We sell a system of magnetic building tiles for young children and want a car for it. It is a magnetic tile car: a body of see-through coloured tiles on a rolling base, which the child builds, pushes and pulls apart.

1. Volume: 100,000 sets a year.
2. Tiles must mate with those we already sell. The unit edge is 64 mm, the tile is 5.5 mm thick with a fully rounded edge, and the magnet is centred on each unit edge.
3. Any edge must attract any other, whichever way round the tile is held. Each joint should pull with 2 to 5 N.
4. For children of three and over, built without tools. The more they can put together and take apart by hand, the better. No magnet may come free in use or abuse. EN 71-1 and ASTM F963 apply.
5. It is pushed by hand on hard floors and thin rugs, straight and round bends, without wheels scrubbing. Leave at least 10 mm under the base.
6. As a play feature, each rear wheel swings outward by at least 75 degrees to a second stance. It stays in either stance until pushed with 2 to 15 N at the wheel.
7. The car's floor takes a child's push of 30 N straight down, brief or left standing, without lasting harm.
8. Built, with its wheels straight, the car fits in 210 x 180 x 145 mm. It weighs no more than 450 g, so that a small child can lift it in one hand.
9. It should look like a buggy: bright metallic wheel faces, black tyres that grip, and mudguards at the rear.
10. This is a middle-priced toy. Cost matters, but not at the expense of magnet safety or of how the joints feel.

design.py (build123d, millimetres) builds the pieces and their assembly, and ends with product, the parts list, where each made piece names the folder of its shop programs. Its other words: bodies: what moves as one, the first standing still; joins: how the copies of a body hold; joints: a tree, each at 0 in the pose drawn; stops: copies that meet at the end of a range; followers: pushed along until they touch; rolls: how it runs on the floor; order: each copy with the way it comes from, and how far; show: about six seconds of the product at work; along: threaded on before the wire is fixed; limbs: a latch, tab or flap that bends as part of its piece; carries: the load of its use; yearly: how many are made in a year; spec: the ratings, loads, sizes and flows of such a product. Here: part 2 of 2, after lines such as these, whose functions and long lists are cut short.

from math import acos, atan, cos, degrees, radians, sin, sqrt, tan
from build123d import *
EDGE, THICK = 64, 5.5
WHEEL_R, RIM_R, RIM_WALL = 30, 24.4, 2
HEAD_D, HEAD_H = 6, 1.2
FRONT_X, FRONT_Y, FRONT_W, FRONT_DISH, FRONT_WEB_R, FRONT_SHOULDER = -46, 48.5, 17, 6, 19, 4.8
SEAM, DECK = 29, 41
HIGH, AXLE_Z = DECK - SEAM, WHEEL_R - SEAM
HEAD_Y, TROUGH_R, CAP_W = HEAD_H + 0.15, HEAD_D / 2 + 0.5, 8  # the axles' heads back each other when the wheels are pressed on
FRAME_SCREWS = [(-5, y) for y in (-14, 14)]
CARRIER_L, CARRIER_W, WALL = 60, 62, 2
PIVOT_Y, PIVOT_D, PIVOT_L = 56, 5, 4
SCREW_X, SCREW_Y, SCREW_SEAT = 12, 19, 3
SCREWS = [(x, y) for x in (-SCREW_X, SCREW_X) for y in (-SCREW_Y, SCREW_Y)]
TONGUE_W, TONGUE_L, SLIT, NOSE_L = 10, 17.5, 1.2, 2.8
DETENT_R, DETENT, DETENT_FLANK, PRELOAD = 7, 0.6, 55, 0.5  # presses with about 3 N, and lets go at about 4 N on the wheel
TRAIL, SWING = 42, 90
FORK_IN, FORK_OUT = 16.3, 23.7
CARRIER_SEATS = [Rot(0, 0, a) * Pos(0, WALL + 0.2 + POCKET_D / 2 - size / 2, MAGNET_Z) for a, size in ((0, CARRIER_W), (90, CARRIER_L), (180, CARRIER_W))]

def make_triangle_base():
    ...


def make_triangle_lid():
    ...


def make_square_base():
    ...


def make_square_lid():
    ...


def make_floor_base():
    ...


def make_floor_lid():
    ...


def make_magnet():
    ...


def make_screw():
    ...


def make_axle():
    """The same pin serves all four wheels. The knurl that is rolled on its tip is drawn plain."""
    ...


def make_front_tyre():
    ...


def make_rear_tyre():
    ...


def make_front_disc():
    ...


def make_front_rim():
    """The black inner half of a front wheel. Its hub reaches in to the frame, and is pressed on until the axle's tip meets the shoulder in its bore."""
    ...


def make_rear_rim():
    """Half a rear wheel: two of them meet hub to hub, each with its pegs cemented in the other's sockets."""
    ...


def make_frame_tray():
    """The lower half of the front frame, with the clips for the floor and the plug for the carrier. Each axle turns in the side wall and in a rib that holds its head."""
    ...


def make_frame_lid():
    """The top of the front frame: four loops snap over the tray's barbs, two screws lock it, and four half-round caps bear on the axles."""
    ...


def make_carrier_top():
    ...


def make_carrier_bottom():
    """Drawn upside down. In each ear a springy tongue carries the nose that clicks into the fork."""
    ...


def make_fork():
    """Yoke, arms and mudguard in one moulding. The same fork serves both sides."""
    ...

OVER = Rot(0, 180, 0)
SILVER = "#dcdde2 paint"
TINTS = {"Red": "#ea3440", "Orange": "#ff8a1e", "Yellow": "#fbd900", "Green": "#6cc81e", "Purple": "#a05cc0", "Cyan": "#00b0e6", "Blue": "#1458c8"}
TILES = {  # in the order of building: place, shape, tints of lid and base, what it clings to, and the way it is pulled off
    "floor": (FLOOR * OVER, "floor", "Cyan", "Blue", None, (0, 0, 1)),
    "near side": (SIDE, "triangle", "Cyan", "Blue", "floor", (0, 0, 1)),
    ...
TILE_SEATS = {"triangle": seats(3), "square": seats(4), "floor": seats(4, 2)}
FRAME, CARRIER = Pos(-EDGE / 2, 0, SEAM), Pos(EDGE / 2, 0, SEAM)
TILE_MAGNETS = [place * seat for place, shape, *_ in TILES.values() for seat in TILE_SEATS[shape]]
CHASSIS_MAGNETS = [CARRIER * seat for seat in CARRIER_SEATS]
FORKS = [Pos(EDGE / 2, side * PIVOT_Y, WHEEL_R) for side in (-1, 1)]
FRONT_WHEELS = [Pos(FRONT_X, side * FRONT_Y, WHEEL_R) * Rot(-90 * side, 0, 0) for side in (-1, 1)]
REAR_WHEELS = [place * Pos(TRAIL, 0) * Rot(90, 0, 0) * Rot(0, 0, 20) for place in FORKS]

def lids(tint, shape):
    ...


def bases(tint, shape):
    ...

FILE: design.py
if __name__ == "__main__":
    triangle_lid, triangle_base, square_lid, square_base = make_triangle_lid(), make_triangle_base(), make_square_lid(), make_square_base()
    magnet, screw, axle, fork = make_magnet(), make_screw(), make_axle(), make_fork()
    front_rim, front_disc, front_tyre, rear_rim, rear_tyre = make_front_rim(), make_front_disc(), make_front_tyre(), make_rear_rim(), make_rear_tyre()
    assembly = Compound(children=[
        FRAME * make_frame_tray(),  # Frame tray-1
        FRAME * make_frame_lid(),  # Frame lid-1
        CARRIER * make_carrier_top(),  # Carrier top-1
        CARRIER * Rot(180, 0, 0) * make_carrier_bottom(),  # Carrier bottom-1
        *[CARRIER * Rot(180, 0, 0) * Pos(x, y, SCREW_SEAT) * screw for x, y in SCREWS],  # Screw
        *[FRAME * Pos(x, y) * OVER * screw for x, y in FRAME_SCREWS],  # Screw
        *[place * fork for place in FORKS],  # Fork
        *[place * Pos(0, 0, HEAD_Y - FRONT_Y) * OVER * axle for place in FRONT_WHEELS],  # Axle
        *[place * OVER * Pos(0, 0, FORK_OUT - HEAD_H) * axle for place in REAR_WHEELS],  # Axle
        *[place * front_rim for place in FRONT_WHEELS],  # Front rim
        *[place * front_disc for place in FRONT_WHEELS],  # Front disc
        *[place * front_tyre for place in FRONT_WHEELS],  # Front tyre
        *[place * Rot(a, 0, 0) * rear_rim for place in REAR_WHEELS for a in (0, 180)],  # Rear rim
        *[place * rear_tyre for place in REAR_WHEELS],  # Rear tyre
        lids("Cyan", "floor")[0] * make_floor_lid(),  # Cyan floor lid-1
        bases("Blue", "floor")[0] * make_floor_base(),  # Blue floor base-1
        *[place * square_lid for place in lids("Green", "square")],  # Green square lid
        *[place * square_lid for place in lids("Cyan", "square")],  # Cyan square lid
        *[place * square_base for place in bases("Purple", "square")],  # Purple square base
        *[place * square_base for place in bases("Blue", "square")],  # Blue square base
        *[place * triangle_lid for place in lids("Red", "triangle")],  # Red triangle lid
        *[place * triangle_lid for place in lids("Orange", "triangle")],  # Orange triangle lid
        *[place * triangle_lid for place in lids("Purple", "triangle")],  # Purple triangle lid
        *[place * triangle_lid for place in lids("Cyan", "triangle")],  # Cyan triangle lid
        *[place * triangle_base for place in bases("Orange", "triangle")],  # Orange triangle base
        *[place * triangle_base for place in bases("Yellow", "triangle")],  # Yellow triangle base
        *[place * triangle_base for place in bases("Green", "triangle")],  # Green triangle base
        *[place * triangle_base for place in bases("Blue", "triangle")],  # Blue triangle base
        *[place * magnet for place in TILE_MAGNETS + CHASSIS_MAGNETS],  # Magnet
    ])


def moulded(folder, finish="black plastic", material="ABS"):
    return {"folder": folder, "material": material, "finish": finish}


def put(copies, way, travel):
    return {"put": [copies] if isinstance(copies, str) else copies, "from": list(way), "travel": travel}


def copy_of(name):
    count[name] = count.get(name, 0) + 1
    return f"{name}-{count[name]}"


pieces = {
    "Frame tray": moulded("frame_tray"), "Frame lid": moulded("frame_lid"),
    "Carrier top": moulded("carrier_top"), "Carrier bottom": moulded("carrier_bottom"), "Fork": moulded("fork"),
    "Front rim": moulded("front_rim"), "Front disc": moulded("front_disc", SILVER), "Rear rim": moulded("rear_rim", SILVER),
    "Front tyre": moulded("front_tyre", "black rubber", "TPE"), "Rear tyre": moulded("rear_tyre", "black rubber", "TPE"),
    "Axle": {"folder": "axle", "material": "cold-heading steel C10C", "finish": "zinc steel"},
    "Screw": {"bought": "TAPPING 2.9x9.5"},
    "Magnet": {"bought": "NdFeB rod magnet N52 3.5 x 14, magnetised across", "material": "neodymium", "finish": "nickel", "grams": 1.01},
}
count, lid_of, base_of, bodies, joins, joints, stops, limbs, followers, order = {}, {}, {}, {"car": []}, [], [], [], [], [], []
BELOW, PULL_OFF, MAGNET_REACH = (0, 0, -1), 40, 9

tile_magnets = {}
for tile, (place, shape, lid_tint, base_tint, holder, way) in TILES.items():
    for tint, half, names in ((lid_tint, "lid", lid_of), (base_tint, "base", base_of)):
        pieces[f"{tint} {shape} {half}"] = moulded(f"{shape}_{half}", f"translucent {TINTS[tint]} plastic")
        names[tile] = copy_of(f"{tint} {shape} {half}")
    normal, tile_magnets[tile] = Plane(place).z_dir, [copy_of("Magnet") for _ in TILE_SEATS[shape]]
    joins.append([lid_of[tile], base_of[tile], "weld"])  # ultrasonic
    order.append({"group": tile, "steps": [{"put": [base_of[tile]]}, put(tile_magnets[tile], normal, 8), put(lid_of[tile], normal, 8)]})
    if holder:  # a tile clings by its magnets to two or more others, hinges on any edge and peels off in any order
        bodies[tile] = [lid_of[tile], base_of[tile], *tile_magnets[tile]]  # each magnet spins freely in its pocket
        joints.append({"name": tile, "type": "slide", "on": "car" if holder == "floor" else holder, "moves": tile, "at": list(place.position),
                       "axis": list(Vector(way).normalized()), "range": [0, PULL_OFF], "loose": True,
                       "after": {later: PULL_OFF for later in list(TILES)[len(lid_of):]}})

for n, (side, name) in enumerate(((-1, "near"), (1, "far")), 1):
    pivot = [EDGE / 2, side * PIVOT_Y, WHEEL_R]
    fork, axle, pin = f"Fork-{n}", f"Axle-{n}", f"Axle-{n + 2}"
    rim, disc, front = f"Front rim-{n}", f"Front disc-{n}", f"Front tyre-{n}"
    outer, inner, rear = f"Rear rim-{2 * n - 1}", f"Rear rim-{2 * n}", f"Rear tyre-{n}"
    bodies |= {f"{name} front wheel": [axle, rim, disc, front], f"{name} fork": [fork, pin], f"{name} rear wheel": [outer, inner, rear]}
    joins += [[axle, rim, "press"], [pin, fork, "press"], [disc, rim, "glue"], [outer, inner, "glue"]]  # knurls, and solvent cement on the pegs; the tyres are stretched on and keyed
    joints += [
        {"name": f"{name} front wheel", "type": "hinge", "on": "car", "moves": f"{name} front wheel", "at": [FRONT_X, side * FRONT_Y, WHEEL_R], "axis": [0, 1, 0]},
        {"name": f"{name} fork", "type": "hinge", "on": "car", "moves": f"{name} fork", "at": pivot, "axis": [0, 0, side], "range": [0, SWING], "holds_by": ["Carrier bottom-1", fork]},
        {"name": f"{name} rear wheel", "type": "hinge", "on": f"{name} fork", "moves": f"{name} rear wheel", "at": [EDGE / 2 + TRAIL, side * PIVOT_Y, WHEEL_R], "axis": [0, 1, 0]},
    ]
    stops += [{"joint": f"{name} fork", "at": angle, "between": [fork, "Carrier top-1"]} for angle in (0, SWING)]
    root, tip = (-side * y for y in (PIVOT_Y - DETENT_R - TONGUE_L, PIVOT_Y - DETENT_R + NOSE_L / 2 + 0.2))
    limbs.append({"name": f"{name} tongue", "of": "Carrier bottom-1", "box": [[-TONGUE_W / 2 - 0.2, min(root, tip), 4], [TONGUE_W / 2 + 0.2, max(root, tip), HIGH + 1]],
                  "at": [EDGE / 2, -root, SEAM - HIGH + WALL / 2], "axis": [-side, 0, 0], "range": [0, 4.5]})
    followers.append({"joint": f"{name} tongue", "between": [f"{name} tongue", fork], "toward": -1})
    order += [
        {"group": f"{name} rear wheel", "steps": [{"put": [rear]}, put(outer, (0, -1, 0), 25), put(inner, (0, 1, 0), 25)]},
        {"group": f"{name} fork", "steps": [{"put": [fork]}, put(f"@{name} rear wheel", (1, 0, 0), 50), put(pin, (0, 1, 0), 50)]},
    ]

# Floor, front frame and carrier count as one body, but click apart by hand; the magnets pull through two walls and never touch
joins += [["Frame lid-1", "Frame tray-1", "snap"], ["Frame tray-1", "Carrier bottom-1", "snap"], [base_of["floor"], "Frame tray-1", "snap"]]
joins += [[f"Magnet-{i}", f"Magnet-{k}", "magnet"] for i, upper in enumerate(TILE_MAGNETS, 1) for k, lower in enumerate(CHASSIS_MAGNETS, len(TILE_MAGNETS) + 1)
          if (upper.position - lower.position).length < MAGNET_REACH]
order += [
    {"group": "rear carrier", "steps": [{"put": ["Carrier top-1"]}, put([copy_of("Magnet") for _ in CARRIER_SEATS], BELOW, 15),
                                        *({"put": [f"@{name} fork"], "path": [[0, 0, -PIVOT_L - 0.2], [30, 0, 0]]} for name in ("near", "far")), put("Carrier bottom-1", BELOW, 30),
                                        put([copy_of("Screw") for _ in SCREWS], BELOW, 25)]},
    {"group": "front frame", "steps": [{"put": ["Frame lid-1"]}, put("Axle-1", BELOW, 15), put("Axle-2", BELOW, 15), put("Frame tray-1", BELOW, 30),
                                       put([copy_of("Screw") for _ in FRAME_SCREWS], BELOW, 25),
                                       *(put(f"Front {part}-{n}", (0, side, 0), 25) for part in ("rim", "tyre", "disc") for n, side in ((1, -1), (2, 1)))]},
    {"put": ["@front frame"]}, put("@rear carrier", (1, 0, 0), 40), *(put(f"@{tile}", way, 60) for tile, (*_, way) in TILES.items()),
]

product = {
    "name": "Magnetic tile car", "yearly": 100000, "pieces": pieces, "bodies": bodies, "joins": joins, "joints": joints,
    "stops": stops, "limbs": limbs, "followers": followers, "order": order,
    "rolls": {"along": [-1, 0, 0], "wheels": [[f"{name} {end.lower()} wheel", f"{end} tyre-{n}"] for n, name in ((1, "near"), (2, "far")) for end in ("Front", "Rear")]},
    "show": [{"move": {"roll": 150}, "seconds": 1.4}, {"move": {"roll": 0}, "seconds": 1.2},
             {"move": {"near fork": SWING, "far fork": SWING}, "seconds": 1}, {"move": {"near fork": 0, "far fork": 0}, "seconds": 1},
             *({"move": dict.fromkeys(("roof", "near cheek", "far cheek", "nose"), out), "seconds": 0.9} for out in (PULL_OFF, 0))],
    "carries": [{"on": [base_of["floor"]], "newtons": 30}],
    "spec": {"loads": [{"joint": f"{name} fork", "newtons": 30} for name in ("near", "far")]},
}
